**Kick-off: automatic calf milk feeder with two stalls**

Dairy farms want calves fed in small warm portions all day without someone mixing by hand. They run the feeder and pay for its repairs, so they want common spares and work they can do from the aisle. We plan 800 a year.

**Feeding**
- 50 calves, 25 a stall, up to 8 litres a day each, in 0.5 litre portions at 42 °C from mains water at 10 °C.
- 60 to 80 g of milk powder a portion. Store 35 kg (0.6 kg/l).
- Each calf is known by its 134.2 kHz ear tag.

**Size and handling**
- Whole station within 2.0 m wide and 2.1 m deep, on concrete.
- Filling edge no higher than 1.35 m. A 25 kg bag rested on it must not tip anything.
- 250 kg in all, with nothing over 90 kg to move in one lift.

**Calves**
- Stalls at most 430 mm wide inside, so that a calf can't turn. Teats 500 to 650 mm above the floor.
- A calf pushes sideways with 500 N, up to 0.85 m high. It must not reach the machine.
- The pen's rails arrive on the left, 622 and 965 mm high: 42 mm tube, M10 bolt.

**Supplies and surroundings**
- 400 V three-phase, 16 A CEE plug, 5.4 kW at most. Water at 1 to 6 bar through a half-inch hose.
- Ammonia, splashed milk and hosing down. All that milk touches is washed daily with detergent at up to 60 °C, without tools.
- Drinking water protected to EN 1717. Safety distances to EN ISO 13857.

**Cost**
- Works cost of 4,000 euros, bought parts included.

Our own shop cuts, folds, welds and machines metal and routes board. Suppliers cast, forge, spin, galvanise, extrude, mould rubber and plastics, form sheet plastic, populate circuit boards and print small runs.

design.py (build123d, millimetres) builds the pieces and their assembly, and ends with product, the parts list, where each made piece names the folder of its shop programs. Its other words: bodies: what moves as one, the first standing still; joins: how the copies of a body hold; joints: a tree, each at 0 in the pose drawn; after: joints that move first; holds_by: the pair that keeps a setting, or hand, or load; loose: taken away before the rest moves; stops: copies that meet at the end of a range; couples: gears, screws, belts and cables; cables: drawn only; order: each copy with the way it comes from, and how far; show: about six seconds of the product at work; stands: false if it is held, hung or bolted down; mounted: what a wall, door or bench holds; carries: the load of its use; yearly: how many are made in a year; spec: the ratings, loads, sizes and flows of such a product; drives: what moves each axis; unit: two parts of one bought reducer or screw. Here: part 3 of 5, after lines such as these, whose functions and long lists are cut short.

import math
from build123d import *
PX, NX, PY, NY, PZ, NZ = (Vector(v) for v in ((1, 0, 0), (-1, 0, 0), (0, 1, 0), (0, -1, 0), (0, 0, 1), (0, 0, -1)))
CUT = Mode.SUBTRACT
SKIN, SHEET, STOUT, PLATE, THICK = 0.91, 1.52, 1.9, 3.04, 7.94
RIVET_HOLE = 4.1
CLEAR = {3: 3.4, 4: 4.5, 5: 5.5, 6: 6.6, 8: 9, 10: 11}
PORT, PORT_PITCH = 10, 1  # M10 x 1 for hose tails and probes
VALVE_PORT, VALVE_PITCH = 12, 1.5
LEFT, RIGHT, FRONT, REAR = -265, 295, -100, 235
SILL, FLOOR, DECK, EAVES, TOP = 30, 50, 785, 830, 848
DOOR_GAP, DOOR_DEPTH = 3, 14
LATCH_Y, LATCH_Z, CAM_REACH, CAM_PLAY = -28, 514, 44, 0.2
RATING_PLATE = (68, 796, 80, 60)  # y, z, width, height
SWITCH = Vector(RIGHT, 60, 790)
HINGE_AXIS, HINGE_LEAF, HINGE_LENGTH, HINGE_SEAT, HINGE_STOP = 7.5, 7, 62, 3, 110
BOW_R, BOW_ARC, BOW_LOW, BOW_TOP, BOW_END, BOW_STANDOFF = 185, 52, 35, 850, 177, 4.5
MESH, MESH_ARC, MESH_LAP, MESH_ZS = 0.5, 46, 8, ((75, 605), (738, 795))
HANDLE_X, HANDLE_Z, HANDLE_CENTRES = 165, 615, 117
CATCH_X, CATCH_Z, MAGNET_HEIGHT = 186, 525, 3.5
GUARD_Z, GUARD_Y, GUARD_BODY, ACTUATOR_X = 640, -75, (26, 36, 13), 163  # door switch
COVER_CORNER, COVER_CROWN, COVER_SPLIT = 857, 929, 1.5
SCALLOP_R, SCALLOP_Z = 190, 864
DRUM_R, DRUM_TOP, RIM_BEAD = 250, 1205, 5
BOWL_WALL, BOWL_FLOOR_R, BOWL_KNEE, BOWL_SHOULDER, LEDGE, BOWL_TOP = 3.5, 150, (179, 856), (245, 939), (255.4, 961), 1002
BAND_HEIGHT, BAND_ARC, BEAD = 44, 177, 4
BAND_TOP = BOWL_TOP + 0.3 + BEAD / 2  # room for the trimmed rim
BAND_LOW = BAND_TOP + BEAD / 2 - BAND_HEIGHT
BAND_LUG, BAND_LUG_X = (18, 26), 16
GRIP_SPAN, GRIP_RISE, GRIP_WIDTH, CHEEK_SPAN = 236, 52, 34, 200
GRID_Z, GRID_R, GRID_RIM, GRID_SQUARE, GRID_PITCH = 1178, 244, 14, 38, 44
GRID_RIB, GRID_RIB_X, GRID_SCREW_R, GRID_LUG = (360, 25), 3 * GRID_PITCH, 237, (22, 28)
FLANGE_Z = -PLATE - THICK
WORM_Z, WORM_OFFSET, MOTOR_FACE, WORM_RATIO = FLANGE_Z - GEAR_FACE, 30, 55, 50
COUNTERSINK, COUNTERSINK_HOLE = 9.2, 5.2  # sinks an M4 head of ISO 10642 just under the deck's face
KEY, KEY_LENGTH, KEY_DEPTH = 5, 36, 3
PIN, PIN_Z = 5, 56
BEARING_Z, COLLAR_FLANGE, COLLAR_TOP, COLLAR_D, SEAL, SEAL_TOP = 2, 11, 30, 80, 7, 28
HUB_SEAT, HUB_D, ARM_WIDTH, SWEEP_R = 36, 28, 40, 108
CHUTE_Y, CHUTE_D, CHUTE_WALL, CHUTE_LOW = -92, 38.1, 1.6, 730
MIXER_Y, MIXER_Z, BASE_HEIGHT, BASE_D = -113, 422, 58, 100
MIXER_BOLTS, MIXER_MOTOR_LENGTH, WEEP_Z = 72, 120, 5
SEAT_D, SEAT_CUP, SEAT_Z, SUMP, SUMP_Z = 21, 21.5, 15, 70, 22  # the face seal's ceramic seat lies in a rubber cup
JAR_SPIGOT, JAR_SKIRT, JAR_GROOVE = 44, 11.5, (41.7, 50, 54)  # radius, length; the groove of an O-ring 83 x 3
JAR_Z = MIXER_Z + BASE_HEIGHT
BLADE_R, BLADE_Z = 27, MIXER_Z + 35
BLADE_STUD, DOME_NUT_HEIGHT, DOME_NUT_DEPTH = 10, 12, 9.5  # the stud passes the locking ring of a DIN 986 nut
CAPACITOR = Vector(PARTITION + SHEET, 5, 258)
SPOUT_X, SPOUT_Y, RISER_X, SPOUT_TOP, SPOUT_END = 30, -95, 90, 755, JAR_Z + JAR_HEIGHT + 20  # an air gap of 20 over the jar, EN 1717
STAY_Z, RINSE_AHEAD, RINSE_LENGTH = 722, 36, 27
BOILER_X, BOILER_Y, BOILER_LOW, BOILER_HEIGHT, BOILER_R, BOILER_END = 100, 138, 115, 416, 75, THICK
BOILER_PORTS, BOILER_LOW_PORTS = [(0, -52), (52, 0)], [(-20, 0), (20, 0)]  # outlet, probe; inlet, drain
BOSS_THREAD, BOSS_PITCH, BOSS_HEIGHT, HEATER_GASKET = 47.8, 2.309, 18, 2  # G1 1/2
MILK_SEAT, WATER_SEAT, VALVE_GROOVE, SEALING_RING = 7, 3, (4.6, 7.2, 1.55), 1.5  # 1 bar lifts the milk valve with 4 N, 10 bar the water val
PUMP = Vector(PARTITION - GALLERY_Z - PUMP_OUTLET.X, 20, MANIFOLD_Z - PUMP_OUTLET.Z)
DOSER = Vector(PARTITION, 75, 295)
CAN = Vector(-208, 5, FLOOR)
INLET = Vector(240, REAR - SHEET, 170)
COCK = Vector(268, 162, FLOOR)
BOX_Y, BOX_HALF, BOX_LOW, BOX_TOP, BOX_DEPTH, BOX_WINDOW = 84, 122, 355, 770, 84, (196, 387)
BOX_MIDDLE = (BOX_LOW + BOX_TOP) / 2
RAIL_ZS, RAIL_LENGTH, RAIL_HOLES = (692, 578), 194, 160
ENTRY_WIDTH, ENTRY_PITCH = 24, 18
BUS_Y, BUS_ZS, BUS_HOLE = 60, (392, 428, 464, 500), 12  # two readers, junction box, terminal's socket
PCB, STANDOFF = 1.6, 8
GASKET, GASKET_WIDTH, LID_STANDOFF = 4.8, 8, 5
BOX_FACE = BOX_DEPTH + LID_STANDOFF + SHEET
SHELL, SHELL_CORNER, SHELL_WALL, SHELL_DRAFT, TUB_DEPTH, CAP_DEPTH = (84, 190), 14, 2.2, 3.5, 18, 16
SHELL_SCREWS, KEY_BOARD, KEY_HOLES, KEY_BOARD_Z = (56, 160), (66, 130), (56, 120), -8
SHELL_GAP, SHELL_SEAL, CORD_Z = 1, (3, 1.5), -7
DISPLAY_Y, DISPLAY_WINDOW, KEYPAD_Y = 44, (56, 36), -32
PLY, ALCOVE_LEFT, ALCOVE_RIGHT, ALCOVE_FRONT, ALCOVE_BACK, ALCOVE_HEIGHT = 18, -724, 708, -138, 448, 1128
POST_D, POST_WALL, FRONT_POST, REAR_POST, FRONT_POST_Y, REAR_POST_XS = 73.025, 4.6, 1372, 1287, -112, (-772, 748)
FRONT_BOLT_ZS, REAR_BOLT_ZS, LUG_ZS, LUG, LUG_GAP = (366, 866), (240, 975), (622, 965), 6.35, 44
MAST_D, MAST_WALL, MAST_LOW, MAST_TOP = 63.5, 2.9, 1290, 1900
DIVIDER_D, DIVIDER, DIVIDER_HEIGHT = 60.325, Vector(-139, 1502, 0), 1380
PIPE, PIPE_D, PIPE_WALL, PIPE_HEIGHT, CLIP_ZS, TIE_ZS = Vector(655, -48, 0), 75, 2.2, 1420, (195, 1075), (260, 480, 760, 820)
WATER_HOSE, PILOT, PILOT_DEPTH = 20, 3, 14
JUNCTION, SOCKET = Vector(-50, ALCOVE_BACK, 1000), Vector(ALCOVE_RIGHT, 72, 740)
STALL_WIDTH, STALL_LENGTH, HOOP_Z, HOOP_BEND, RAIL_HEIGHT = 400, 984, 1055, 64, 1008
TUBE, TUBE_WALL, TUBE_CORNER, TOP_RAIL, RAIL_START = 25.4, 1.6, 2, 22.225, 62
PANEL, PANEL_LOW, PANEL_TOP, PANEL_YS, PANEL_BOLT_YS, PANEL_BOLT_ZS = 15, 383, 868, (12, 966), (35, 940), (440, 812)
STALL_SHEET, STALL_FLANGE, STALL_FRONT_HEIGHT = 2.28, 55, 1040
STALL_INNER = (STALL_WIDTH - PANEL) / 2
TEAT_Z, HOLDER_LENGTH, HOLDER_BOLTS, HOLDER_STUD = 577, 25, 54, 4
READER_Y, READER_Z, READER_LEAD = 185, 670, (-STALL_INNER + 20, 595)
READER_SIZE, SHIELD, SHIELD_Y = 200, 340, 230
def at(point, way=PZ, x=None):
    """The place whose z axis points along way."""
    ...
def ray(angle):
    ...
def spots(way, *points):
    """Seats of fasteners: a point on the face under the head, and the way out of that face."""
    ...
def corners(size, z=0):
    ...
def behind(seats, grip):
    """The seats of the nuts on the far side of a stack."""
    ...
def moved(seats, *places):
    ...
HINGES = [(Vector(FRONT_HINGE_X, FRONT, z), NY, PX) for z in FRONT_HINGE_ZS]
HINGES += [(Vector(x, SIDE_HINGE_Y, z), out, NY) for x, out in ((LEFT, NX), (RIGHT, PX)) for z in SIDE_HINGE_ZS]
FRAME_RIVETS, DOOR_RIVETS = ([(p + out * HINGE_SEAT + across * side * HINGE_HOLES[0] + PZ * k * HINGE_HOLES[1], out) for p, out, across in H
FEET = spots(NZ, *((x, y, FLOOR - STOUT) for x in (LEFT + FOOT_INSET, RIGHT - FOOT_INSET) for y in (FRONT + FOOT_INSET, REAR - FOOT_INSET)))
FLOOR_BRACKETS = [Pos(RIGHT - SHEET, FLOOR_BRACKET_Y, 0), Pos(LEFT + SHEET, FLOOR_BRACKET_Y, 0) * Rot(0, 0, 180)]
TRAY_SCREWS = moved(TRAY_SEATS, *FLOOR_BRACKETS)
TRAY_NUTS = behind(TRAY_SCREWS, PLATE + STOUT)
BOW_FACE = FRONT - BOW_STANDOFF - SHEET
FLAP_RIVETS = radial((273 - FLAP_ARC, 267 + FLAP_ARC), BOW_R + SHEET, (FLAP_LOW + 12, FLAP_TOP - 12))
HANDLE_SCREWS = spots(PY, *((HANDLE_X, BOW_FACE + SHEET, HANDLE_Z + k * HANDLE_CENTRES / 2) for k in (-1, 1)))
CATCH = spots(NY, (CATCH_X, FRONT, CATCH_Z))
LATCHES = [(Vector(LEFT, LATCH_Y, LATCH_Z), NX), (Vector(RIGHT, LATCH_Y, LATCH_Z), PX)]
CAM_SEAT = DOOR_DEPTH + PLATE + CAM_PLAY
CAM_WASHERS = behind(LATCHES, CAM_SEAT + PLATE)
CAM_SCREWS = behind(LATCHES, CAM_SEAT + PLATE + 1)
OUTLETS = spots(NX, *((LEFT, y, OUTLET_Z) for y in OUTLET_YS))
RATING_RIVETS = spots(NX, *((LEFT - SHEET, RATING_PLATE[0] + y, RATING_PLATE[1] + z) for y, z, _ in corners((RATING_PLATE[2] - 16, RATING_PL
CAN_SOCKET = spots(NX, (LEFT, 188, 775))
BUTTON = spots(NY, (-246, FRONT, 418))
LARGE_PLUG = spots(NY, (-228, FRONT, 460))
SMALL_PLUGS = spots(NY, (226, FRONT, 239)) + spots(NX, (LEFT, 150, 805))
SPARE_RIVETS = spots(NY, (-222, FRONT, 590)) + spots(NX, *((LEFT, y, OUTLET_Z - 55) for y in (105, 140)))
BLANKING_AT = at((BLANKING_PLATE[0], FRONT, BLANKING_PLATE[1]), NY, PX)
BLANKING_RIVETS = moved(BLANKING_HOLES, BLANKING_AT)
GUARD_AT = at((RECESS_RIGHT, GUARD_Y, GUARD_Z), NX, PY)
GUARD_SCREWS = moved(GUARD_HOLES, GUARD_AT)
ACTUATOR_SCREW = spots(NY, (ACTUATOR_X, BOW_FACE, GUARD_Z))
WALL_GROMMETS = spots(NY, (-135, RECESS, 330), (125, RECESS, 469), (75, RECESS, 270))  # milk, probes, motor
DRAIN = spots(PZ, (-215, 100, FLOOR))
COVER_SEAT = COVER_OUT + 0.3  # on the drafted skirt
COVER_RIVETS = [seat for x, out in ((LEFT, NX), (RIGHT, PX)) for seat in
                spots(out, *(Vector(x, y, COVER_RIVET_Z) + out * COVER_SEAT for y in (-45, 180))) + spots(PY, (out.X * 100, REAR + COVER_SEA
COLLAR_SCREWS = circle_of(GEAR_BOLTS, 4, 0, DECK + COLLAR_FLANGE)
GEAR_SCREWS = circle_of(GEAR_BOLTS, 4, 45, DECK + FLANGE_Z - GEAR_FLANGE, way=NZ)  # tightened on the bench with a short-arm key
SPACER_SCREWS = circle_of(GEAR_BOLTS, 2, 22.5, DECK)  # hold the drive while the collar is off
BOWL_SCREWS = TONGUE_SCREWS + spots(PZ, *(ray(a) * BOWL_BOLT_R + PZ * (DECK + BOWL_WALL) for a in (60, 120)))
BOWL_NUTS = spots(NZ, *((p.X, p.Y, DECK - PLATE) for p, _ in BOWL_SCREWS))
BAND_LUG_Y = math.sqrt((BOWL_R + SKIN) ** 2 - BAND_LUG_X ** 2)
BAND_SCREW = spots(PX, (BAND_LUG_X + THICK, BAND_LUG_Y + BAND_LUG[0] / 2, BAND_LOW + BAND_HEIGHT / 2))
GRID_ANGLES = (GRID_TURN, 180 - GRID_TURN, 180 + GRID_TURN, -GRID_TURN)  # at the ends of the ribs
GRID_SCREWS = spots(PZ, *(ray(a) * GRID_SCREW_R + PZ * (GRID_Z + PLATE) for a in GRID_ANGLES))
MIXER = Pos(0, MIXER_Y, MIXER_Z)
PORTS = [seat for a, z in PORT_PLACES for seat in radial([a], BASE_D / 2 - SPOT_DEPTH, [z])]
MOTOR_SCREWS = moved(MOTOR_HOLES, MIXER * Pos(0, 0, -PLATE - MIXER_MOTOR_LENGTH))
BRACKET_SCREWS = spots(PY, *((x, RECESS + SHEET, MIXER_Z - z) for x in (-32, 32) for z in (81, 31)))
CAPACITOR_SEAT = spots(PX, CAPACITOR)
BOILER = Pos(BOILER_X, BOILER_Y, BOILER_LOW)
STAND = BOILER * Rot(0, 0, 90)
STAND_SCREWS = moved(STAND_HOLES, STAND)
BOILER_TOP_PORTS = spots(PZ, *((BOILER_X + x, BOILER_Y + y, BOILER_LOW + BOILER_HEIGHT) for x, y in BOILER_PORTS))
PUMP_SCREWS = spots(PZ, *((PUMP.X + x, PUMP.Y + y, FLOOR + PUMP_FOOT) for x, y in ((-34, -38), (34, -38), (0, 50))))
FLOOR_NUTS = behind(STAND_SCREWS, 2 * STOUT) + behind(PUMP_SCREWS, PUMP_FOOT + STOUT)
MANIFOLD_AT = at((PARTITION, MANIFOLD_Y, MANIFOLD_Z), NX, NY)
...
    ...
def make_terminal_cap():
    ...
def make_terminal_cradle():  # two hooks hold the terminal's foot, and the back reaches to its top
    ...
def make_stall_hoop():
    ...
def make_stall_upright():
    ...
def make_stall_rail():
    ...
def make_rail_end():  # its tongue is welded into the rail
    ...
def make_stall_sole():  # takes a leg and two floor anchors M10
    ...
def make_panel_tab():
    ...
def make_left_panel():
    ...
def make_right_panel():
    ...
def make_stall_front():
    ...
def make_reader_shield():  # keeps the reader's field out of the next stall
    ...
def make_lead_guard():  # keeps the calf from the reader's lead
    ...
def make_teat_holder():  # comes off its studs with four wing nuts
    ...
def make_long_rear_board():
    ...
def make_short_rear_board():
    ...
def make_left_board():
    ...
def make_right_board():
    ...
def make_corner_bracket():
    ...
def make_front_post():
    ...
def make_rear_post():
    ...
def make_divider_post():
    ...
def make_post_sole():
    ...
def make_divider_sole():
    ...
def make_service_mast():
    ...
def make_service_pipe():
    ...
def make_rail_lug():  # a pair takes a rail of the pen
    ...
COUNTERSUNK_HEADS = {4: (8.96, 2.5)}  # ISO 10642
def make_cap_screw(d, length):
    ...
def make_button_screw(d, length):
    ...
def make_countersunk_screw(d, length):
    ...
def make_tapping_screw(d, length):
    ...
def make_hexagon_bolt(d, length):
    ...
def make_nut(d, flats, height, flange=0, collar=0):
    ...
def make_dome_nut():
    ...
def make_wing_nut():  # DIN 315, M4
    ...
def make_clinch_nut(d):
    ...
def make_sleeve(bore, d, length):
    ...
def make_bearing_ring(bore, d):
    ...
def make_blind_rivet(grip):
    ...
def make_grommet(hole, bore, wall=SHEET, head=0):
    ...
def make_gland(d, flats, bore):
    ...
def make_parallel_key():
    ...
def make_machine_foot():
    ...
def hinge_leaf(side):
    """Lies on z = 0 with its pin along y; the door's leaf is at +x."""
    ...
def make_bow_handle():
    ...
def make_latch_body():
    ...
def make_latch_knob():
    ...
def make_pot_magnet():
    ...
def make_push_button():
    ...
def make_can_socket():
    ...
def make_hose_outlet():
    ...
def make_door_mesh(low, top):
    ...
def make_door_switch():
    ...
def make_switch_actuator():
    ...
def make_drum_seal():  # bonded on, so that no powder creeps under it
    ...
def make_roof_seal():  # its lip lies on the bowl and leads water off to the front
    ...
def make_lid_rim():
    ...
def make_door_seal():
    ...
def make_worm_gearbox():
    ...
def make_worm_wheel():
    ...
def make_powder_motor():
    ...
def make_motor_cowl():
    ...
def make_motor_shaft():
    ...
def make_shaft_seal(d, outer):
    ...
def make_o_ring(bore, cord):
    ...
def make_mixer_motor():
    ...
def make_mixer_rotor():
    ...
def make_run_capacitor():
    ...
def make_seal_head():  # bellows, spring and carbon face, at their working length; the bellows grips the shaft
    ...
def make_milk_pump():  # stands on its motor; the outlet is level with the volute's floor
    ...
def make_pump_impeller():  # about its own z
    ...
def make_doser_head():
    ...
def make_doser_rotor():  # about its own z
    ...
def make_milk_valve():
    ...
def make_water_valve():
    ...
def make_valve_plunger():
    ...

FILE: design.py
def make_pressure_reducer():
    port = WATER_VALVE - INLET
    with BuildPart() as reducer:
        rod((0, 0, 0), NY, 38, 66)
        rod(port, NZ, 34, 75)  # strainer cup below, valve seat above
        rod((0, 0, 0), PY, 26.44, 22)  # G3/4
        rod((0, 22, 0), NY, 12, 72, CUT)
        rod(port, NZ, VALVE_PORT, 24, CUT)
    return reducer.part


UNION, UNION_LENGTH = INLET + PY * 9, 44


def make_hose_union():
    with BuildPart() as union:
        along_z(hexagon(30), 0, 17)
        barb((0, 0, 17), PZ, UNION_LENGTH - 17, 14, 10)
        rod((0, 0, 0), PZ, 26.44, 13, CUT)
        holes(spots(PZ, (0, 0, 0)), 10, 20)
    return union.part


METER_TAIL = Vector(16, 21, 0)


def make_water_meter():
    with BuildPart() as meter:
        along_x(slab(18, 66, 4), 0, EAR)
        rod((0, 0, 0), PX, 44, 32)
        for side in (-1, 1):
            barb((METER_TAIL.X, side * METER_TAIL.Y, 0), PY * side)
        holes(spots(PY, (METER_TAIL.X, 0, 0)), 6, 30)
        holes(METER_HOLES, CLEAR[4], 5)
    return meter.part


COCK_TIP = Vector(0, -31, 14)


def make_cock_body():
    with BuildPart() as body:
        along_z(hexagon(20), 0, 24)
        rod((0, 0, 0), NZ, 14, 9)
        barb(COCK_TIP + PY * 22, NY)
        rod((0, 0, 6), PZ, 12, 18, CUT)
        holes(spots(PZ, (0, 0, 0)), 6)
        rod((0, 0, COCK_TIP.Z), NY, 6, 10, CUT)
    return body.part


def make_cock_plug():
    with BuildPart() as plug:
        rod((0, 0, 6), PZ, 11.9, 20)
        along_z(slab(34, 7, 3), 25, 35)
        rod((0, 0, 6), PZ, 6, 11.5, CUT)
        rod((0, 0, COCK_TIP.Z), PX, 5.8, 8, CUT)
    return plug.part


def make_immersion_heater():
    with BuildPart() as heater:
        lathe([(0, -16), (BOSS_THREAD / 2, -16), (BOSS_THREAD / 2, 12), (33, 12), (33, 66, 6), (0, 66)])
        along_z(hexagon(60), 0, 12)
        rod((0, 0, 45), NX, 20, 40)
        rod((0, 0, 0), NZ, 7, 200)  # pocket of thermostat and cut-out
        for a in (0, 120, 240):
            legs = [ray(a + side * 30) * 16 + NZ * 380 for side in (-1, 1)]
            for p in legs:
                rod(p, PZ, 8.5, 370)
            rod(legs[0] + PZ * 5, legs[1] - legs[0], 8, 16)
    return heater.part


def make_hose_tail():
    with BuildPart() as tail:
        along_z(hexagon(14), 0, 5)
        rod((0, 0, 0), NZ, PORT, 8)
        barb((0, 0, 5), PZ)
        holes(spots(PZ, (0, 0, 0)), 6)
    return tail.part


ELBOW_TIP = Vector(29, 0, 9)


def make_hose_elbow(stud):
    with BuildPart() as elbow:
        along_z(slab(14, 14, 2), 0, 16)
        rod((0, 0, 0), NZ, PORT, stud)
        barb((7, 0, ELBOW_TIP.Z), PX)
        rod((0, 0, -stud), PZ, 6, stud + 12.5, CUT)
        rod((0, 0, ELBOW_TIP.Z), PX, 5.8, 8, CUT)
    return elbow.part


def make_probe(tip, tail=14):
    with BuildPart() as probe:
        along_z(hexagon(14), 0, 5)
        rod((0, 0, 0), NZ, PORT, 8)
        if tip:
            rod((0, 0, 0), NZ, 4, tip)
            rod((0, 0, 0), PZ, 9, tail)
    return probe.part


def make_level_electrode():
    with BuildPart() as electrode:
        add(make_probe(18))
        rod((0, 0, 0), NZ, 8, 15)  # its insulator reaches past the wall
    return electrode.part


def make_detergent_can():
    with BuildPart() as can:
        lathe([(0, 0), (40, 0, 5), (40, 160, 15), (16, 180), (16, 200), (3.5, 200), (3.5, 178), (15, 178), (38.5, 159, 14), (38.5, 1.5, 4), (0, 1.5)])
    return can.part


# Bought: electrics
RAIL_TOP, MODULE_HALF, MODULE_TERMINAL = 7.5, 43, 28


def make_din_rail():  # EN 60715, 35 x 7.5
    with BuildPart() as rail:
        along_x(strip([(6.5, 17.5), (6.5, 13.5), (0, 13.5), (0, -13.5), (6.5, -13.5), (6.5, -17.5)], 1, 0.3), -RAIL_LENGTH / 2, RAIL_LENGTH / 2)
        holes(spots(PY, *((k * RAIL_HOLES / 2, 0, 0) for k in (-1, 1))), RIVET_HOLE, 3)
    return rail.part


def make_rail_module(name):
    width, depth = MODULES[name][2:]
    side = [(3.5, MODULE_HALF), (50, MODULE_HALF), (50, 22.5), (depth, 22.5)]
    catch = [(RAIL_TOP, 17.5), (6.4, 17.5), (6.4, 17), (3.5, 18.5)]
    half = catch + side
    with BuildPart() as module:
        along_x(outline(half + [(y, -z) for y, z in half[::-1]]), -width / 2, width / 2)
    return module.part


def entry_x(name, way):
    return ENTRY_PITCH * (way - (len(ENTRIES[name][1]) - 1) / 2)


def make_cable_entry(name):
    cables = ENTRIES[name][1]
    length = ENTRY_PITCH * len(cables) + 6
    with BuildPart() as entry:
        along_z(slab(length, ENTRY_WIDTH, 6), 0, SHEET)
        for z in (-3, SHEET):
            along_z(slab(length + 4, ENTRY_WIDTH + 4, 8), z, z + 3)
        for way, d in enumerate(cables):
            holes(spots(PZ, (entry_x(name, way), 0, 0)), d)
    return entry.part


def make_switch_front():
    with BuildPart() as front:
        along_z(slab(48, 48, 3), 0, 5)
        rod((0, 0, 5), PZ, 29, 4)
        along_z(slab(9, 34, 3), 9, 24)
        rod((0, 0, 0), NZ, 6, SHEET)
        holes(spots(PZ, *corners((36, 36))), CLEAR[4])
    return front.part


def make_switch_contacts():
    with BuildPart() as contacts:
        along_z(slab(*SWITCH_CASE[:2], 6), -SWITCH_CASE[2], 0)
        holes(spots(PZ, *corners((36, 36))), 4, 9)
    return contacts.part


def make_pad(width, height, thickness):
    with BuildPart() as pad:
        along_z(slab(width, height, 2), 0, thickness)
    return pad.part


def make_foam_frame(size, corner, width, thickness):
    with BuildPart() as gasket:
        along_z(slab(*size, corner), 0, thickness)
        along_z(slab(size[0] - 2 * width, size[1] - 2 * width, corner - width), 0, thickness, CUT)
    return gasket.part


def make_junction_box():
    with BuildPart() as box:
        along_y(slab(62, 70, 8), -38, 0)
        chamfer(box.faces().sort_by(Axis.Y)[0].edges(), 4)
        along_y(slab(16, 102, 5), -EAR, 0)
        rod((28, -20, -14), PX, 15, 14)
        holes(moved(JUNCTION_SCREWS, Pos(-JUNCTION)), CLEAR[4], 5)
    return box.part


PLUG_AT, SOCKET_INLET = Vector(-46, 0, -105), Vector(-42, 0, 55)


def make_wall_socket():  # IEC 60309, 16 A, five poles
    with BuildPart() as socket:
        along_x(outline([(-42, -55, 10), (42, -55, 10), (42, 55, 20), (-42, 55, 20)]), -84, 0)
        chamfer(socket.faces().sort_by(Axis.X)[0].edges(), 8)
        along_x(slab(120, 24, 6), -EAR, 0)
        rod(PLUG_AT, PZ, 70, 60)
        rod(PLUG_AT, PZ, 56.5, 37, CUT)
        rod(SOCKET_INLET, NZ, 25, 10, CUT)
        holes(moved(SOCKET_SCREWS, Pos(-SOCKET)), CLEAR[4], 5)
    return socket.part


def make_mains_plug():
    with BuildPart() as plug:
        lathe([(0, 37), (28.2, 37), (28.2, 0), (33, 0), (33, -14), (29, -16), (22, -78, 6), (13, -82), (13, -98), (0, -98)])
    return plug.part


# Bought: stall and alcove fittings
def make_teat():  # the holder squeezes its flange from 5 to 4.2
    with BuildPart() as teat:
        lathe([(7, 5), (21, 5), (21, 0), (13.2, 0), (13.2, -12), (11.5, -60, 30), (12.5, -92, 11), (1, -98), (1, -94), (8.5, -89, 7), (7, -60)])
    return teat.part


def make_tag_reader():
    with BuildPart() as reader:
        along_z(slab(READER_SIZE, READER_SIZE, 18), 0, 32)
        fillet(reader.faces().sort_by(Axis.Z)[-1].edges(), 10)
        holes(spots(PZ, *corners(READER_HOLES)), 5, 12)
    return reader.part


def make_pipe_clip():
    r, wall = PIPE_D / 2, ALCOVE_RIGHT - PIPE.X
    with BuildPart() as clip:
        block(r - 5, wall, -14, 14, -9, 9)
        ring(r - 8, r + 3, -9, 9)
        rod((0, 0, -9), PZ, PIPE_D, 18, CUT)
        block(-2 * r, -17, -2 * r, 2 * r, -9, 9, CUT)
        rod((0, 0, 0), PX, 10, wall - 8, CUT)
        rod((0, 0, 0), PX, CLEAR[4], wall, CUT)
    return clip.part


HOSE_BESIDE = ray(175) * (PIPE_D + WATER_HOSE + 2) / 2


def make_cable_tie():
    with BuildPart() as tie:
        for grow, mode in ((1.2, Mode.ADD), (0, CUT)):
            big, small, reach = PIPE_D / 2 + grow, WATER_HOSE / 2 + 0.6 + grow, HOSE_BESIDE.length
            lean = math.degrees(math.acos((big - small) / reach))
            a, b = ray(lean) * big, ray(lean) * small + PX * reach
            with BuildSketch():
                with BuildLine():
                    ThreePointArc(a, (-big, 0), (a.X, -a.Y))
                    Line((a.X, -a.Y), (b.X, -b.Y))
                    ThreePointArc((b.X, -b.Y), (reach + small, 0), b)
                    Line(b, a)
                make_face()
            extrude(amount=4.8, dir=PZ, mode=mode)
    return tie.part


# Where the copies stand
DECK_AT = Pos(0, 0, DECK)
ROTOR_AT = DECK_AT * Rot(0, 0, 90)  # the agitator stands clear of the tongue and its screws
MOTOR_AT = at((MOTOR_FACE, WORM_OFFSET, DECK + WORM_Z), NX, PZ)
MIXER_MOTOR_AT = MIXER * Pos(0, 0, -PLATE)
CAPACITOR_AT = at(CAPACITOR, PX, PZ)
LID_AT = Pos(0, 0, DRUM_TOP)
LATCH_PLACES = [at(p, out, NY) for p, out in LATCHES]
KEEPERS = [Pos(LEFT + DOOR_DEPTH, FRONT + SHEET, LATCH_Z), Pos(RIGHT - DOOR_DEPTH, FRONT + SHEET, LATCH_Z) * Rot(0, 180, 0)]
VALVES = [MANIFOLD_AT * Pos(p) for p, _ in VALVE_PORTS] + [at(WATER_VALVE + PZ * SEALING_RING, PZ, NY)]  # stall 1, stall 2, drain, water
BOILER_ELBOWS = [BOILER * at((x, y, 0), NZ, NY) for x, y in BOILER_LOW_PORTS]
HEATER_AT = BOILER * Pos(0, 0, BOILER_HEIGHT + BOSS_HEIGHT + HEATER_GASKET)
TEAT_ELBOWS = [place * at((0, -HOLDER_LENGTH, TEAT_Z), NY, way) for place, way in zip(STALL_PLACES, (PX, NX))]
TAILS = moved(PORTS[:1], MIXER) + moved(FEED_PORT, MANIFOLD_AT) + BOILER_TOP_PORTS[:1]
JAR_PROBES = moved(PORTS[1:], MIXER)
STAYS = [Pos(x, SPOUT_Y, STAY_Z) for x in (SPOUT_X, -SPOUT_X)]
MODULE_PLACES = {name: BOX * Pos(x, SHEET, RAIL_ZS[rail]) for name, (x, rail, _, _) in MODULES.items()}
CAP_PLACE = TERMINAL_PLACE * Pos(0, 0, SHELL_GAP)
SHIELDS = [place * at((-STALL_INNER, READER_Y, READER_Z), PX, PY) for place in STALL_PLACES]
FRAME_OUT = Vector(STALL_WIDTH / 2, STALL_LENGTH, 0)
TABS = [place * at((x + PANEL / 2, PANEL_BOLT_YS[1], z), PX, PY) for place in STALL_PLACES for x in (-FRAME_OUT.X, FRAME_OUT.X) for z in PANEL_BOLT_ZS]
SOLES = [place * Pos(x, STALL_LENGTH, 0) * Rot(0, 0, turn) for place in STALL_PLACES for x, turn in ((-FRAME_OUT.X, -90), (FRAME_OUT.X, 180))]
RAIL_ENDS = [p - out * LUG / 2 for p, out in RAIL_BOLTS]
CORD_AT = TERMINAL_PLACE * at(*CORD_HOLE[0], PX)
BAND_NUT = behind(BAND_SCREW, 2 * (BAND_LUG_X + THICK))
PLATE_NUTS = behind(DOSER_SCREWS + METER_SCREWS, EAR + SHEET) + behind(GRID_SCREWS, 2 * PLATE) + behind(GUARD_SCREWS, GUARD_BODY[2] + SHEET)
BRACKET_NUTS = behind(BRACKET_SCREWS, SHEET + PLATE)


def fitted(seats, part):
    return [at(p, way) * part for p, way in seats]


def placed(places, part):
    return [place * part for place in places]


if __name__ == "__main__":
    frame_leaf, door_leaf, plunger = hinge_leaf(-1), hinge_leaf(1), make_valve_plunger()
    clinch4, clinch5, sheet_rivet, hinge_rivet = make_clinch_nut(4), make_clinch_nut(5), make_blind_rivet(2 * SHEET), make_blind_rivet(HINGE_SEAT + SHEET)
    button4, button5, flange6, lock10, panel_nut = make_button_screw(4, 10), make_button_screw(5, 12), make_nut(6, 10, 6, 14.2), make_nut(10, 16, 8.4, collar=3), make_nut(16, 19, 4)
    flange8 = make_nut(8, 13, 8, 17.9)
    assembly = Compound(children=[
        Pos() * make_base_tray(),  # Base tray-1
        Pos() * make_front_wall(),  # Front wall-1
        Pos() * make_rear_wall(),  # Rear wall-1
        Pos() * make_left_header(),  # Left header-1
        Pos() * make_right_header(),  # Right header-1
        Pos() * make_deck(),  # Deck-1
        DECK_AT * Pos(0, 0, FLANGE_Z) * make_gearbox_spacer(),  # Gearbox spacer-1
        Pos() * make_valve_plate(),  # Valve plate-1
        *placed(KEEPERS, make_keeper()),  # Keeper
        Pos(0, CHUTE_Y, CHUTE_LOW) * make_powder_outlet(),  # Powder outlet-1
        Pos() * make_water_spout(),  # Water spout-1
        *placed(STAYS, make_spout_stay()),  # Spout stay
        *placed([place * Pos(0, -RINSE_AHEAD, SPOUT_END - STAY_Z) for place in STAYS], make_rinse_tube()),  # Rinse tube
        Pos() * make_detergent_guide(),  # Detergent guide-1
        *placed(FLOOR_BRACKETS, make_floor_bracket()),  # Floor bracket
        *fitted(FLOOR_NUTS + BOWL_NUTS + BRACKET_NUTS + TRAY_NUTS, clinch5),  # Clinch nut M5
        *fitted(PLATE_NUTS, clinch4),  # Clinch nut M4

        *fitted([(p, PZ) for p, _ in FEET], make_machine_foot()),  # Machine foot
        *fitted(behind(FEET, STOUT), lock10),  # Foot nut
        at((LEFT, *RATING_PLATE[:2]), NX, PY) * make_rating_plate(),  # Rating plate-1
        BLANKING_AT * make_blanking_plate(),  # Blanking plate-1
        *fitted(RATING_RIVETS + FLAP_RIVETS + BOX_RIVETS + BLANKING_RIVETS, sheet_rivet),  # Sheet rivet
        *fitted(SPARE_RIVETS, make_blind_rivet(SHEET)),  # Blanking rivet
        *fitted(CRADLE_RIVETS, make_blind_rivet(PLATE + SHEET)),  # Cradle rivet
        *fitted(WALL_GROMMETS, make_grommet(20, 15)),  # Wall grommet
        *fitted(DRAIN, make_grommet(20, 15, STOUT)),  # Drain grommet
        *fitted(LARGE_PLUG, make_grommet(30, 0, head=37)),  # Large blind grommet
        *fitted(SMALL_PLUGS, make_grommet(16.2, 0)),  # Small blind grommet
        at(*BUTTON[0], PX) * make_push_button(),  # Training button-1
        *fitted(CAN_SOCKET, make_can_socket()),  # Service socket
        *fitted(behind(BUTTON + CAN_SOCKET, SHEET), panel_nut),  # Panel nut
        *fitted(CATCH, make_pot_magnet()),  # Door magnet
        *fitted(behind(CATCH, SHEET), make_nut(4, 7, 3.2, collar=1.8)),  # Magnet nut
        GUARD_AT * make_door_switch(),  # Door switch-1
        *fitted(GUARD_SCREWS, make_cap_screw(4, 20)),  # Door switch screw
        Pos() * make_curved_door(),  # Curved door-1
        Pos() * make_door_flap(),  # Door flap-1
        Pos() * make_door_mesh(*MESH_ZS[0]),  # Lower mesh-1
        Pos() * make_door_mesh(*MESH_ZS[1]),  # Upper mesh-1
        *fitted(behind(ACTUATOR_SCREW, SHEET), make_switch_actuator()),  # Switch actuator
        *fitted(ACTUATOR_SCREW, make_button_screw(4, 8)),  # Actuator screw
        Pos() * make_door_seal(),  # Door seal-1
        at((HANDLE_X, BOW_FACE, HANDLE_Z), NY, PX) * make_bow_handle(),  # Bow handle-1
        *fitted(HANDLE_SCREWS, make_button_screw(6, 12)),  # Handle screw
        at((CATCH_X, FRONT - MAGNET_HEIGHT, CATCH_Z), NY) * make_sleeve(0, 20, BOW_STANDOFF - MAGNET_HEIGHT),  # Strike disc-1
        Pos() * make_left_door(),  # Left door-1
        Pos() * make_right_door(),  # Right door-1
        *[at(*hinge) * frame_leaf for hinge in HINGES],  # Hinge frame leaf
        *[at(*hinge) * door_leaf for hinge in HINGES],  # Hinge door leaf
        *fitted(FRAME_RIVETS + DOOR_RIVETS, hinge_rivet),  # Hinge rivet
        *placed(LATCH_PLACES, make_latch_body()),  # Latch body
        *placed(LATCH_PLACES, make_latch_knob()),  # Latch knob
        *fitted(behind(LATCHES, SHEET), make_nut(19, 22, 3)),  # Latch nut
        *placed([place * Pos(0, 0, -CAM_SEAT - PLATE) for place in LATCH_PLACES], make_latch_cam()),  # Latch cam
        *fitted(CAM_WASHERS, make_sleeve(4.3, 12, 1)),  # Cam washer
        *fitted(CAM_SCREWS, make_button_screw(4, 8)),  # Cam screw
        *fitted(OUTLETS, make_hose_outlet()),  # Hose outlet
        *fitted(behind(OUTLETS, SHEET) + behind(spots(PZ, COCK), STOUT), make_nut(14, 17, 4)),  # Outlet nut
        Pos() * make_left_shoulder_cover(),  # Left shoulder cover-1
        Pos() * make_right_shoulder_cover(),  # Right shoulder cover-1
        *fitted(COVER_RIVETS, make_blind_rivet(COVER_SEAT + SHEET)),  # Cover rivet
        Rot(0, 0, 180) * make_roof_seal(),  # Roof seal-1
        at((-COVER_SPLIT, (SCALLOP_R + REAR) / 2, TOP - 1), PX, PY) * make_pad(40, 10, 4.5),  # Split seal-1
        *fitted(RAIL_RIVETS, make_blind_rivet(2 * SHEET + 1)),  # Rail rivet
        Pos() * make_hopper_bowl(),  # Hopper bowl-1
        *fitted(BOWL_SCREWS, button5),  # Bowl screw
        Pos() * make_hopper_drum(),  # Hopper drum-1
        Pos(0, 0, DRUM_TOP - RIM_BEAD / 2) * make_rim_bead(),  # Rim bead-1
        *placed([Rot(0, 0, a) * Pos(0, 0, GRID_Z - PLATE) for a in GRID_ANGLES], make_grid_lug()),  # Grid lug
        Pos() * make_drum_seal(),  # Drum seal-1
        Pos() * make_hopper_band(),  # Hopper band-1
        Pos(0, 0, BAND_LOW + BEAD / 2) * make_lower_bead(),  # Lower bead-1
        Pos(0, 0, BAND_TOP) * make_upper_bead(),  # Upper bead-1
        *placed([at((x, BAND_LUG_Y, BAND_LOW + BAND_HEIGHT / 2), PX, PY) for x in (BAND_LUG_X, -BAND_LUG_X - THICK)], make_band_lug()),  # Band lug
        *fitted(BAND_SCREW, make_cap_screw(6, 60)),  # Band screw
        *fitted(BAND_NUT, make_nut(6, 10, 5.2, collar=1.8)),  # Band nut
        Pos(0, 0, GRID_Z) * make_guard_grid(),  # Guard grid-1
        *placed([at((x, 0, GRID_Z - GRID_RIB[1] / 2), PX, PY) for x in (-GRID_RIB_X, GRID_RIB_X)], make_grid_rib()),  # Grid rib
        LID_AT * make_hopper_lid(),  # Hopper lid-1
        LID_AT * Pos(0, 0, GRIP_RISE - GRIP_R) * Rot(-90, 0, 0) * make_lid_handle(),  # Lid handle-1
        *placed([LID_AT * at((0, y, 0), NY, PX) for y in (GRIP_WIDTH / 2, SHEET - GRIP_WIDTH / 2)], make_handle_cheek()),  # Handle cheek
        LID_AT * make_lid_rim(),  # Lid rim-1
        DECK_AT * make_worm_gearbox(),  # Worm gearbox-1
        ROTOR_AT * make_worm_wheel(),  # Worm wheel-1
        MOTOR_AT * make_powder_motor(),  # Powder motor-1
        MOTOR_AT * make_motor_cowl(),  # Powder motor cowl-1
        MOTOR_AT * make_motor_shaft(),  # Powder motor shaft-1
        ROTOR_AT * make_powder_shaft(),  # Powder shaft-1
        ROTOR_AT * Pos(7 - KEY_DEPTH, 0, WORM_Z) * make_parallel_key(),  # Shaft key-1
        DECK_AT * make_bearing_collar(),  # Bearing collar-1
        DECK_AT * Pos(0, 0, BEARING_Z) * make_bearing_ring(17, 22.8),  # Bearing inner ring-1
        DECK_AT * Pos(0, 0, BEARING_Z) * make_bearing_ring(23.2, 35),  # Bearing outer ring-1
        DECK_AT * Pos(0, 0, SEAL_TOP - SEAL) * make_shaft_seal(17, 30),  # Powder seal-1
        *fitted(GEAR_SCREWS, make_button_screw(6, 12)),  # Gearbox screw
        *fitted(SPACER_SCREWS, Pos(0, 0, (COUNTERSUNK_HEADS[4][0] - COUNTERSINK) / 2) * make_countersunk_screw(4, 10)),  # Spacer screw
        *fitted(COLLAR_SCREWS, make_cap_screw(6, 20)),  # Collar screw
        ROTOR_AT * make_rotor_hub(),  # Rotor hub-1
        ROTOR_AT * make_sweep_arm(),  # Sweep arm-1
        ROTOR_AT * make_dosing_star(),  # Dosing star-1
        ROTOR_AT * make_agitator_arm(),  # Agitator arm-1
        ROTOR_AT * at((-HUB_D / 2, 0, PIN_Z), PX) * make_sleeve(3, PIN, HUB_D),  # Cross pin-1
        DECK_AT * Pos(0, 0, BOWL_WALL) * make_dosing_tongue(),  # Dosing tongue-1
        MIXER * make_mixer_bracket(),  # Mixer bracket-1
        MIXER * make_mixer_cowl(),  # Mixer cowl-1
        MIXER * make_mixer_base(),  # Mixer base-1
        MIXER_MOTOR_AT * make_mixer_motor(),  # Mixer motor-1
        MIXER_MOTOR_AT * make_mixer_rotor(),  # Mixer rotor-1
        *fitted(MOTOR_SCREWS, make_cap_screw(5, 130)),  # Mixer motor screw
        CAPACITOR_AT * make_run_capacitor(),  # Run capacitor-1
        *fitted(behind(CAPACITOR_SEAT, SHEET), flange8),  # Capacitor nut
        MIXER * Pos(0, 0, WEEP_Z) * make_sleeve(9.7, 24, 3),  # Slinger-1
        MIXER * Pos(0, 0, SEAT_Z) * make_sleeve(11, SEAT_CUP, SUMP_Z - SEAT_Z),  # Mixer seal seat-1
        MIXER * Pos(0, 0, SUMP_Z) * make_seal_head(),  # Mixer seal head-1
        MIXER * Pos(0, 0, sum(JAR_GROOVE[1:]) / 2) * make_o_ring(83, 3),  # Jar O ring-1
        Pos(0, MIXER_Y, JAR_Z) * make_mixer_jar(),  # Mixer jar-1
        Pos(0, MIXER_Y, BLADE_Z) * make_mixer_blade(),  # Mixer blade-1
        Pos(0, MIXER_Y, BLADE_Z + SHEET) * make_dome_nut(),  # Blade nut-1
        *fitted(BRACKET_SCREWS + STAND_SCREWS + PUMP_SCREWS + MANIFOLD_SCREWS + TRAY_SCREWS, button5),  # Chassis screw
        *fitted(JAR_PROBES[:1] + BOILER_TOP_PORTS[1:], make_probe(28)),  # Temperature probe
        *fitted(JAR_PROBES[1:], make_level_electrode()),  # Level electrode
        *fitted(TAILS, make_hose_tail()),  # Hose tail
        STAND * make_boiler_stand(),  # Boiler stand-1
        BOILER * make_boiler_bottom(),  # Boiler bottom-1
        BOILER * make_boiler_shell(),  # Boiler shell-1
        BOILER * Pos(0, 0, BOILER_HEIGHT - BOILER_END) * make_boiler_top(),  # Boiler top-1
        BOILER * Pos(0, 0, BOILER_HEIGHT) * make_heater_boss(),  # Heater boss-1
        HEATER_AT * Pos(0, 0, -HEATER_GASKET) * make_sleeve(48, 60, HEATER_GASKET),  # Heater gasket-1
        HEATER_AT * make_immersion_heater(),  # Immersion heater-1
        BOILER * Pos(0, 0, 12) * make_sleeve(2 * (BOILER_R + SHEET), 2 * (BOILER_R + SHEET + 13), BOILER_HEIGHT - 24),  # Boiler jacket-1
        *placed(BOILER_ELBOWS, make_hose_elbow(8)),  # Hose elbow
        Pos(COCK) * make_cock_body(),  # Drain cock-1
        Pos(COCK) * make_cock_plug(),  # Drain cock plug-1
        Pos(INLET) * make_pressure_reducer(),  # Pressure reducer-1
        at(INLET + PY * SHEET, PY) * make_nut(26.44, 32, 5),  # Inlet nut-1
        at(UNION, PY) * make_hose_union(),  # Hose union-1
        Pos(WATER_VALVE) * make_sleeve(12.2, 16, SEALING_RING),  # Sealing ring-1
        VALVES[3] * make_water_valve(),  # Water valve-1
        VALVES[3] * plunger,  # Water valve plunger-1
        METER_AT * make_water_meter(),  # Water meter-1
        MANIFOLD_AT * make_valve_manifold(),  # Valve manifold-1
        *fitted(moved(GALLERY_ENDS, MANIFOLD_AT), make_probe(0)),  # Gallery plug
        *placed([place * Pos(0, 0, VALVE_GROOVE[2] / 2) for place in VALVES[:3]], make_o_ring(10, 2)),  # Valve O ring
        *fitted(VALVE_SCREWS, make_cap_screw(4, 12)),  # Valve screw
        *placed(VALVES[:3], make_milk_valve()),  # Milk valve
        *placed(VALVES[:3], plunger),  # Milk valve plunger
        Pos(PUMP) * make_milk_pump(),  # Milk pump-1
        Pos(PUMP) * make_pump_impeller(),  # Pump impeller-1
        Pos(DOSER) * make_doser_head(),  # Detergent pump-1
        at(DOSER, NX) * make_doser_rotor(),  # Detergent pump rotor-1
        *fitted(DOSER_SCREWS + METER_SCREWS + GRID_SCREWS, button4),  # Unit screw
        Pos(CAN) * make_detergent_can(),  # Detergent can-1
        BOX * make_control_box(),  # Control box-1
        BOX * make_box_front(),  # Box front-1
        *fitted(behind(BOX_LID_SCREWS, SHEET), make_sleeve(4, 7.1, LID_STANDOFF)),  # Lid standoff
        BOX * make_box_lid(),  # Box lid-1
        BOX * at((0, BOX_FACE - SHEET, BOX_MIDDLE), NY, PX) * make_foam_frame([side + 2 * GASKET_WIDTH for side in BOX_WINDOW], GASKET_WIDTH + 2, GASKET_WIDTH, GASKET),  # Lid gasket-1
        *fitted(BOX_LID_SCREWS, make_button_screw(4, 8)),  # Lid screw
        BOX * ENTRIES["Power entry"][0] * make_cable_entry("Power entry"),  # Power entry-1
        BOX * ENTRIES["Sensor entry"][0] * make_cable_entry("Sensor entry"),  # Sensor entry-1
        BOX * ENTRIES["Valve entry"][0] * make_cable_entry("Valve entry"),  # Valve entry-1
        *fitted(BUS_GROMMETS, make_grommet(BUS_HOLE, 5)),  # Bus grommet
        *fitted(GLANDS, make_gland(16, 19, 5)),  # Lead gland
        *fitted(behind(GLANDS, SHEET), make_nut(16, 20, 5)),  # Gland nut
        *fitted(MAINS_GLAND, make_gland(20, 25, 12)),  # Mains gland
        *fitted(behind(MAINS_GLAND, SHEET), make_nut(20, 26, 6)),  # Mains gland nut
        at(SWITCH, PX, PY) * make_switch_front(),  # Main switch front-1
        at(SWITCH + NX * SHEET, PX, PY) * make_switch_contacts(),  # Main switch contacts-1
        *fitted(SWITCH_SCREWS, make_button_screw(4, 12)),  # Switch screw
        *fitted(EARTHS, make_sleeve(0, 5, 12)),  # Earth stud
        *fitted([(p + way * SHEET, way) for p, way in EARTHS], make_nut(5, 8, 5, 11.8)),  # Earth nut
        *placed([BOX * Pos(0, SHEET, z) for z in RAIL_ZS], make_din_rail()),  # DIN rail
        MODULE_PLACES["Power supply"] * make_rail_module("Power supply"),  # Power supply-1
        *placed([BOX * Pos(x, SHEET, RAIL_ZS[0]) for x in CONTACTOR_XS], make_rail_module("Contactor")),  # Contactor
        MODULE_PLACES["Circuit breaker"] * make_rail_module("Circuit breaker"),  # Circuit breaker-1
        MODULE_PLACES["Motor breaker"] * make_rail_module("Motor breaker"),  # Motor breaker-1
        MODULE_PLACES["Residual current breaker"] * make_rail_module("Residual current breaker"),  # Residual current breaker-1
        MODULE_PLACES["Earth terminal"] * make_rail_module("Earth terminal"),  # Earth terminal-1
        *fitted(behind(BOARD_SCREWS, PCB), make_sleeve(3, 4.2, STANDOFF)),  # Standoff
        BOX * MAIN_BOARD_PLACE * make_control_board(),  # Control board-1
        *fitted(BOARD_SCREWS, make_cap_screw(3, 6)),  # Board screw
        TERMINAL_PLACE * make_terminal_cradle(),  # Terminal cradle-1
        TERMINAL_PLACE * make_terminal_tub(),  # Terminal tub-1
        CAP_PLACE * Rot(180, 0, 0) * make_foam_frame(SHELL, SHELL_CORNER, *SHELL_SEAL),  # Terminal seal-1
        CAP_PLACE * make_terminal_cap(),  # Terminal cap-1
        TERMINAL_PLACE * Pos(0, 0, KEY_BOARD_Z) * make_terminal_board(),  # Terminal board-1
        CAP_PLACE * Pos(0, DISPLAY_Y, CAP_DEPTH - SHELL_WALL - 6) * make_pad(DISPLAY_WINDOW[0] + 10, DISPLAY_WINDOW[1] + 12, 6),  # Display-1
        CAP_PLACE * Pos(0, KEYPAD_Y, CAP_DEPTH) * make_pad(62, 76, 0.8),  # Keypad-1
        *fitted(KEY_BOARD_SCREWS, make_tapping_screw(2.9, 9.5)),  # Terminal board screw
        CORD_AT * make_gland(8, 11, 5),  # Cord gland-1
        CORD_AT * Pos(0, 0, -SHELL_WALL - 3.5) * make_nut(8, 11, 3.5),  # Cord gland nut-1
        *fitted(SHELL_SEATS, make_tapping_screw(2.9, 13)),  # Terminal screw
        *placed([Pos(p) for p in FRONT_POSTS], make_front_post()),  # Front post
        *placed([Pos(p) for p in REAR_POSTS], make_rear_post()),  # Rear post
        Pos(DIVIDER) * make_divider_post(),  # Divider post-1
        *placed([Pos(p) * Rot(0, 0, turn) for p, turn in zip(FRONT_POSTS + REAR_POSTS, (90, -90, 0, 0))], make_post_sole()),  # Post sole
        Pos(DIVIDER) * make_divider_sole(),  # Divider sole-1
        Pos(FRONT_POSTS[1] + PZ * MAST_LOW) * make_service_mast(),  # Service mast-1
        *placed([Pos(p) for p in LUGS], make_rail_lug()),  # Rail lug
        Pos() * make_long_rear_board(),  # Long rear board-1
        Pos() * make_short_rear_board(),  # Short rear board-1
        Pos() * make_left_board(),  # Left board-1
        Pos() * make_right_board(),  # Right board-1
        *fitted(POST_WASHERS, make_sleeve(10.5, 40, PENNY)),  # Post washer
        *fitted(POST_BOLTS, make_hexagon_bolt(10, 110)),  # Post bolt
        *fitted(behind(POST_WASHERS, PLY + POST_D), lock10),  # Post nut
        *placed(CORNERS, make_corner_bracket()),  # Corner bracket
        *fitted(CORNER_BOLTS, make_button_screw(6, 30)),  # Corner bolt
        *fitted(behind(CORNER_BOLTS, PLATE + PLY), flange6),  # Corner nut
        Pos(PIPE) * make_service_pipe(),  # Service pipe-1
        *placed([Pos(PIPE + PZ * z) for z in CLIP_ZS], make_pipe_clip()),  # Pipe clip
        *placed([at(PIPE + PZ * z, PZ, HOSE_BESIDE) for z in TIE_ZS], make_cable_tie()),  # Cable tie
        Pos(JUNCTION) * make_junction_box(),  # Junction box-1
        Pos(SOCKET) * make_wall_socket(),  # Wall socket-1
        Pos(SOCKET + SOCKET_INLET) * make_gland(25, 33, 18),  # Socket gland-1
        Pos(SOCKET + PLUG_AT) * make_mains_plug(),  # Mains plug-1
        *fitted(CLIP_SCREWS, make_tapping_screw(4.2, 19)),  # Clip screw
        *fitted(JUNCTION_SCREWS + SOCKET_SCREWS, make_tapping_screw(4.2, 16)),  # Wall screw
        *placed(STALL_PLACES, make_stall_front()),  # Stall front
        *placed([place * Pos(-FRAME_OUT.X, STALL_LENGTH, 0) for place in STALL_PLACES], make_stall_hoop()),  # Stall hoop
        *placed([place * Pos(FRAME_OUT) for place in STALL_PLACES], make_stall_upright()),  # Stall upright
        *placed([at((p.X, p.Y + RAIL_START - PANEL_BOLT_YS[0], p.Z), PY, PX) for p in RAIL_ENDS], make_stall_rail()),  # Stall rail
        *placed([at(p, PX, PY) for p in RAIL_ENDS], make_rail_end()),  # Rail end
        *placed(SOLES, make_stall_sole()),  # Stall sole
        *placed(TABS, make_panel_tab()),  # Panel tab
        *placed([place * at((-STALL_INNER - PANEL, 0, 0), NX, NY) for place in STALL_PLACES], make_left_panel()),  # Left panel
        *placed([place * at((STALL_INNER, 0, 0), NX, NY) for place in STALL_PLACES], make_right_panel()),  # Right panel
        *fitted(PANEL_WASHERS, make_sleeve(6.4, 18, WASHER)),  # Panel washer
        *fitted(PANEL_BOLTS, make_button_screw(6, 25)),  # Panel bolt
        *fitted(RAIL_BOLTS, make_button_screw(6, 16)),  # Rail bolt
        *fitted(PANEL_NUTS + behind(RAIL_BOLTS, LUG + STALL_SHEET), flange6),  # Stall nut
        *fitted(STALL_BOLTS, make_button_screw(8, 30)),  # Stall bolt
        *fitted(behind(STALL_BOLTS, PLY + STALL_SHEET), flange8),  # Stall bolt nut
        *placed([place * TEAT_PLACE for place in STALL_PLACES], make_teat()),  # Teat
        *placed([place * TEAT_PLACE for place in STALL_PLACES], make_teat_holder()),  # Teat holder
        *fitted(HOLDER_STUDS, make_sleeve(0, 4, 35)),  # Holder stud
        *placed([at(p, way, PX) for p, way in HOLDER_NUTS], make_wing_nut()),  # Holder nut
        *placed(TEAT_ELBOWS, make_hose_elbow(20)),  # Teat elbow
        *placed([at(p + PY * STALL_SHEET, PY) for p, _ in moved(LEAD_SEAT, *STALL_PLACES)], make_lead_guard()),  # Lead guard
        *placed(SHIELDS, make_reader_shield()),  # Reader shield
        *placed([place * Pos(0, 0, SHEET) for place in SHIELDS], make_tag_reader()),  # Tag reader
        *fitted(READER_SCREWS, make_button_screw(5, 25)),  # Reader screw
        *fitted(moved(LEAD_SEAT, *STALL_PLACES), make_grommet(14, 10, STALL_SHEET)),  # Reader grommet
    ])


STAINLESS, STAINLESS_316, STEEL, BRUSHED, GALVANISED, BLACK = "stainless steel 304", "stainless steel 316", "mild steel S235", "stainless steel", "zinc steel", "black plastic"

GEARMOTOR = "worm gearbox size 030 with flange FA, 50:1, and IEC 56 B14 induction motor 90 W, 1340 rpm, 230/400 V, IP55"
MIXER_MOTOR = "capacitor induction motor 230 V 120 W, 2800 rpm, thermal protector, IP55, sealed ball bearings, stainless shaft 10"
MILK_PUMP = "magnetic drive centrifugal pump with motor 230 V 60 W, 2800 rpm, thermal protector, food grade"
DOSING_PUMP = "peristaltic pump with gear motor 24 V 8 W, 298 rpm"
MILK_VALVE = "flange-mounted solenoid valve 2/2, normally closed, spring return, 24 V 8 W, bore 7, silicone seat"
WATER_SOLENOID = "solenoid valve 2/2 for drinking water, normally closed, spring return, 24 V 8 W, bore 3, 10 bar"
FACE_SEAL, DRAIN_COCK = "mechanical face seal for a shaft of 10, carbon on ceramic, food-grade EPDM bellows and cup", "bulkhead plug cock M14 x 1.5, hose 8, with spring-loaded plug"
HINGE, LATCH, MAIN_SWITCH, CEE = "polyamide hinge 62 x 40 with stop at 110 degrees", "quarter-turn latch with wing knob and detent", "lockable rotary main switch 16 A, 3-pole, with N and PE terminals, in an IP65 case with cord grips", "CEE wall socket and plug 400 V 16 A, 5-pole"


def made(material, finish, *names):
    return {name: {"folder": name.lower().replace(" ", "_"), "material": material, "finish": finish} for name in names}


def thread(male, d, pitch, start, end):
    """Between two points, or two heights on the z axis."""
    return {"male": male, "d": d, "pitch": pitch, **{key: list(v) if isinstance(v, Vector) else [0, 0, v] for key, v in (("from", start), ("to", end))}}


def tapped(seats, d, pitch, depth):
    return [thread(False, d, pitch, p, p - way * depth) for p, way in seats]


def unit(name, material, finish, grams, *threads):
    return {"bought": name, "material": material, "finish": finish, "grams": grams, **({"threads": list(threads)} if threads else {})}


def grommet(name, grams):
    return {**unit(name, "rubber EPDM", "black rubber", grams), "flexible": True}


def a2(size, finish=BRUSHED):
    return {"bought": size, "material": STAINLESS, "finish": finish}


def clinched(size):
    """Harder than the 304 sheet that it is pressed into."""
    return {"bought": size, "material": "stainless steel 420", "finish": BRUSHED}


PORT_THREAD = thread(True, PORT, PORT_PITCH, 0, -8)
RIVET = {**unit("stainless blind rivet 4 x 8, closed end, dome, grip 2.5 to 4.5", STAINLESS, BRUSHED, 1.3), "set": True}
LONG_RIVET = {**RIVET, "bought": "stainless blind rivet 4 x 10, closed end, dome, grip 4.5 to 6.5", "grams": 1.5}
FLANGE_NUT = unit("serrated flange nut M6, DIN 6923, A2", STAINLESS, BRUSHED, 3, thread(False, 6, 1, 0, 6))
PIECES = {
    **made(STAINLESS, BRUSHED, "Base tray", "Front wall", "Rear wall", "Left header", "Right header", "Deck", "Valve plate", "Keeper", "Powder outlet", "Rating plate", "Curved door", "Door flap",
           "Left door", "Right door", "Latch cam", "Hopper drum", "Hopper band", "Lower bead", "Upper bead", "Rim bead", "Guard grid", "Grid rib", "Spout stay", "Powder shaft", "Bearing collar", "Rotor hub", "Sweep arm",
           "Dosing star", "Agitator arm", "Dosing tongue", "Mixer bracket", "Mixer cowl", "Mixer base", "Mixer blade", "Boiler stand", "Control box", "Box front", "Box lid", "Terminal cradle",
           "Blanking plate", "Gearbox spacer", "Band lug", "Grid lug", "Reader shield", "Floor bracket"),
    **made(STAINLESS, "#566072 polished stainless steel", "Hopper lid", "Lid handle", "Handle cheek"),
    **made(STAINLESS_316, BRUSHED, "Water spout", "Detergent guide", "Rinse tube", "Boiler bottom", "Boiler shell", "Boiler top", "Heater boss", "Valve manifold"),
    **made(STEEL, GALVANISED, "Front post", "Rear post", "Divider post", "Service mast", "Rail lug", "Corner bracket", "Stall front", "Stall hoop", "Stall upright", "Stall rail", "Rail end", "Stall sole", "Panel tab", "Lead guard",
           "Post sole", "Divider sole"),
    **made("ABS", BLACK, "Left shoulder cover", "Right shoulder cover"),
    **made("HDPE", "#ece8da plastic", "Hopper bowl"),
    **made("HDPE", "#d5281e plastic", "Left panel"),
    **made("HDPE", "#c6ced8 plastic", "Right panel"),
    **made("copolyester", "clear", "Mixer jar"),
    **made("acetal (POM)", "white plastic", "Teat holder"),
    **made("ABS", "#5c6478 plastic", "Terminal tub"),
    **made("ABS", "#d5281e plastic", "Terminal cap"),
    **made("FR4", "green", "Control board", "Terminal board"),
    **made("plywood", "#261a16 paint", "Long rear board", "Short rear board", "Left board", "Right board"),
    **made("PVC", "#97a3b8 plastic", "Service pipe"),
    "Clinch nut M5": clinched("CLINCH M5"), "Clinch nut M4": clinched("CLINCH M4"), "Standoff": clinched("STANDOFF M3x8"), "Lid standoff": clinched("STANDOFF M4x5"), "Earth stud": clinched("STUD M5x12"),
    "Foot nut": a2("ISO7040 M10"), "Magnet nut": a2("ISO10511 M4"), "Band nut": a2("ISO7040 M6"), "Holder stud": a2("STUD M4x35"), "Holder nut": a2("DIN315 M4"),
    "Blade nut": unit("self-locking dome nut M6, DIN 986, A4", STAINLESS_316, BRUSHED, 4, thread(False, 6, 1, 0, DOME_NUT_DEPTH)),
    "Handle screw": a2("ISO7380 M6x12"), "Cam screw": a2("ISO7380 M4x8"), "Bowl screw": a2("ISO7380 M5x12"), "Actuator screw": a2("ISO7380 M4x8"), "Lid screw": a2("ISO7380 M4x8"),
    "Chassis screw": a2("ISO7380 M5x12"), "Unit screw": a2("ISO7380 M4x10"), "Switch screw": a2("ISO7380 M4x12"), "Reader screw": a2("ISO7380 M5x25"),
    "Corner bolt": a2("ISO7380 M6x30"), "Panel bolt": a2("ISO7380 M6x25"), "Rail bolt": a2("ISO7380 M6x16"), "Stall bolt": a2("ISO7380 M8x30"),
    "Gearbox screw": a2("ISO7380 M6x12"), "Spacer screw": a2("ISO10642 M4x10"), "Collar screw": a2("ISO4762 M6x20"), "Valve screw": a2("ISO4762 M4x12"), "Board screw": a2("ISO4762 M3x6"),
    "Band screw": a2("ISO4762 M6x60"), "Door switch screw": a2("ISO4762 M4x20"),
    "Mixer motor screw": unit("motor tie bolt M5 x 130 with socket head, A2", STAINLESS, BRUSHED, 22, thread(True, 5, 0.8, -108, -130)),
    "Terminal board screw": a2("TAPPING 2.9x9.5"), "Terminal screw": a2("TAPPING 2.9x13"), "Clip screw": a2("TAPPING 4.2x19"), "Wall screw": a2("TAPPING 4.2x16"),
    "Post bolt": {"bought": "ISO4017 M10x110", "finish": GALVANISED}, "Post nut": {"bought": "ISO7040 M10", "finish": GALVANISED},
    "Post washer": unit("large or penny washer M10, 40 x 1.5, zinc steel", "mild steel", GALVANISED, 14),
    "Panel washer": unit("large washer M6, ISO 7093, 18 x 1.6, A2", STAINLESS, BRUSHED, 2.8),
    "Cam washer": unit("large washer M4, ISO 7093, 12 x 1, A2", STAINLESS, BRUSHED, 0.8),
    "Corner nut": FLANGE_NUT, "Stall nut": FLANGE_NUT,
    **{name: unit("serrated flange nut M8, DIN 6923, A2", STAINLESS, BRUSHED, 7, thread(False, 8, 1.25, 0, 8)) for name in ("Stall bolt nut", "Capacitor nut")},
    "Earth nut": unit("serrated flange nut M5, DIN 6923, A2", STAINLESS, BRUSHED, 2, thread(False, 5, 0.8, 0, 5)),
    "Sheet rivet": RIVET, "Rail rivet": RIVET, "Hinge rivet": LONG_RIVET, "Cover rivet": LONG_RIVET, "Cradle rivet": LONG_RIVET,
    "Blanking rivet": {**RIVET, "bought": "stainless blind rivet 4 x 6, closed end, dome, grip 0.5 to 2.5", "grams": 1.1},
    "Machine foot": unit("machine foot 54 x 48 with stud M10, 200 kg", "pa6", BLACK, 95, thread(True, 10, 1.5, 0, 18)),
    "Wall grommet": grommet("rubber grommet for a 20 mm hole, 20 x 15, 1.5 mm panel", 2),
    "Drain grommet": grommet("rubber grommet for a 20 mm hole, 20 x 15, 2 mm panel", 2),
    "Reader grommet": grommet("rubber grommet for a 14 mm hole, 14 x 10, 2.5 mm panel", 1),
    "Bus grommet": grommet("sealing membrane grommet for a 12 mm hole, IP67, 1.5 mm panel", 1),
    "Large blind grommet": grommet("blind EPDM grommet 30", 6),
    "Small blind grommet": grommet("blind EPDM grommet 16", 2),
    "Training button": unit("square push button 24 V, IP65, M16", "pa6", BLACK, 12, thread(True, 16, 1, 0, -18)),
    "Service socket": unit("M12 panel socket with plug, 4-pole, M16", "pa6", BLACK, 18, thread(True, 16, 1, 0, -14)),
    "Panel nut": unit("panel nut M16 x 1", "pa6", BLACK, 1, thread(False, 16, 1, 0, 4)),
    "Door magnet": unit("pot magnet 20 with stud M4, 30 N", "steel", "nickel", 10, thread(True, 4, 0.7, 0, -9)),
    "Strike disc": unit("self-adhesive strike disc 20 x 1", "stainless steel 430", BRUSHED, 2),
    "Door seal": unit("EPDM edge profile, cut to length", "rubber EPDM", "black rubber", 30),
    "Door switch": unit("coded magnetic safety switch 26 x 36 x 13, 24 V 0.4 A, IP67", "PBT-GF30", BLACK, 50),
    "Switch actuator": unit("coded magnet for the safety switch, M4", "PBT-GF30", BLACK, 6, thread(False, 4, 0.7, 0, 8)),
    **{name: unit("perforated fly screen 0.5, holes 1 at a pitch of 2, cut to size", STAINLESS, "#a9abad stainless steel", grams) for name, grams in (("Lower mesh", 520), ("Upper mesh", 70))},
    "Drum seal": unit("food-grade NBR edge profile for 1 mm sheet, cut to length and joined", "rubber NBR", "white rubber", 90),
    "Roof seal": unit("self-adhesive EPDM lip seal profile, cut to length", "rubber EPDM", "black rubber", 45),
    "Split seal": unit("self-adhesive EPDM foam sealing strip 10 x 4.5, cut to length", "foam", "dark grey", 0.3),
    "Lid rim": unit("EPDM rim profile, cut to length and joined", "rubber EPDM", "black rubber", 190),
    "Bow handle": unit("polyamide bow handle, 117 centres, M6 inserts", "PA6-GF30", BLACK, 70, *tapped(spots(NZ, *((0, k * HANDLE_CENTRES / 2, 0) for k in (-1, 1))), 6, 1, 14)),
    "Hinge frame leaf": unit(HINGE, "PA6-GF30", BLACK, 24), "Hinge door leaf": unit(HINGE, "PA6-GF30", BLACK, 12),
    "Latch body": unit(LATCH, "PA6-GF30", BLACK, 6, thread(True, 19, 1, 0, -DOOR_DEPTH)),
    "Latch knob": unit(LATCH, "PA6-GF30", BLACK, 22, thread(False, 4, 0.7, -CAM_SEAT - 2.8, 7.2 - CAM_SEAT)),
    "Latch nut": unit("panel nut M19 x 1", STAINLESS, BRUSHED, 3, thread(False, 19, 1, 0, 3)),
    "Hose outlet": unit("bulkhead hose connector M14 x 1.5, hose 8", STAINLESS_316, BRUSHED, 24, thread(True, 14, 1.5, 0, -9)),
    "Outlet nut": unit("panel nut M14 x 1.5", STAINLESS, BRUSHED, 4, thread(False, 14, 1.5, 0, 4)),
    "Worm gearbox": unit(GEARMOTOR, "aluminium", "grey paint", 1050),
    "Worm wheel": unit(GEARMOTOR, "bronze", "bronze", 300), "Powder motor": unit(GEARMOTOR, "aluminium", "grey paint", 2100),
    "Powder motor cowl": unit(GEARMOTOR, "mild steel", "black paint", 90), "Powder motor shaft": unit(GEARMOTOR, "steel C45", "steel", 870),
    "Shaft key": unit("parallel key DIN 6885 A 5 x 5 x 36", STAINLESS_316, BRUSHED, 7),
    "Cross pin": unit("slotted spring pin ISO 8752 5 x 28, stainless", "stainless spring steel 301", BRUSHED, 3),
    "Bearing inner ring": {"bought": "BEARING 6003"}, "Bearing outer ring": {"bought": "BEARING 6003"},
    "Powder seal": unit("rotary shaft seal 17 x 30 x 7, type A, FKM", "rubber FKM", "black rubber", 7),
    "Mixer seal seat": unit(FACE_SEAL, "rubber EPDM", "black rubber", 6), "Mixer seal head": unit(FACE_SEAL, "rubber EPDM", "black rubber", 9),
    "Slinger": unit("rubber slinger ring for a shaft of 10, 24 x 3", "rubber EPDM", "black rubber", 1.5),
    "Jar O ring": {"bought": "ORING 83x3", "material": "silicone", "finish": "red rubber"},
    "Valve O ring": {"bought": "ORING 10x2", "material": "silicone", "finish": "red rubber"},
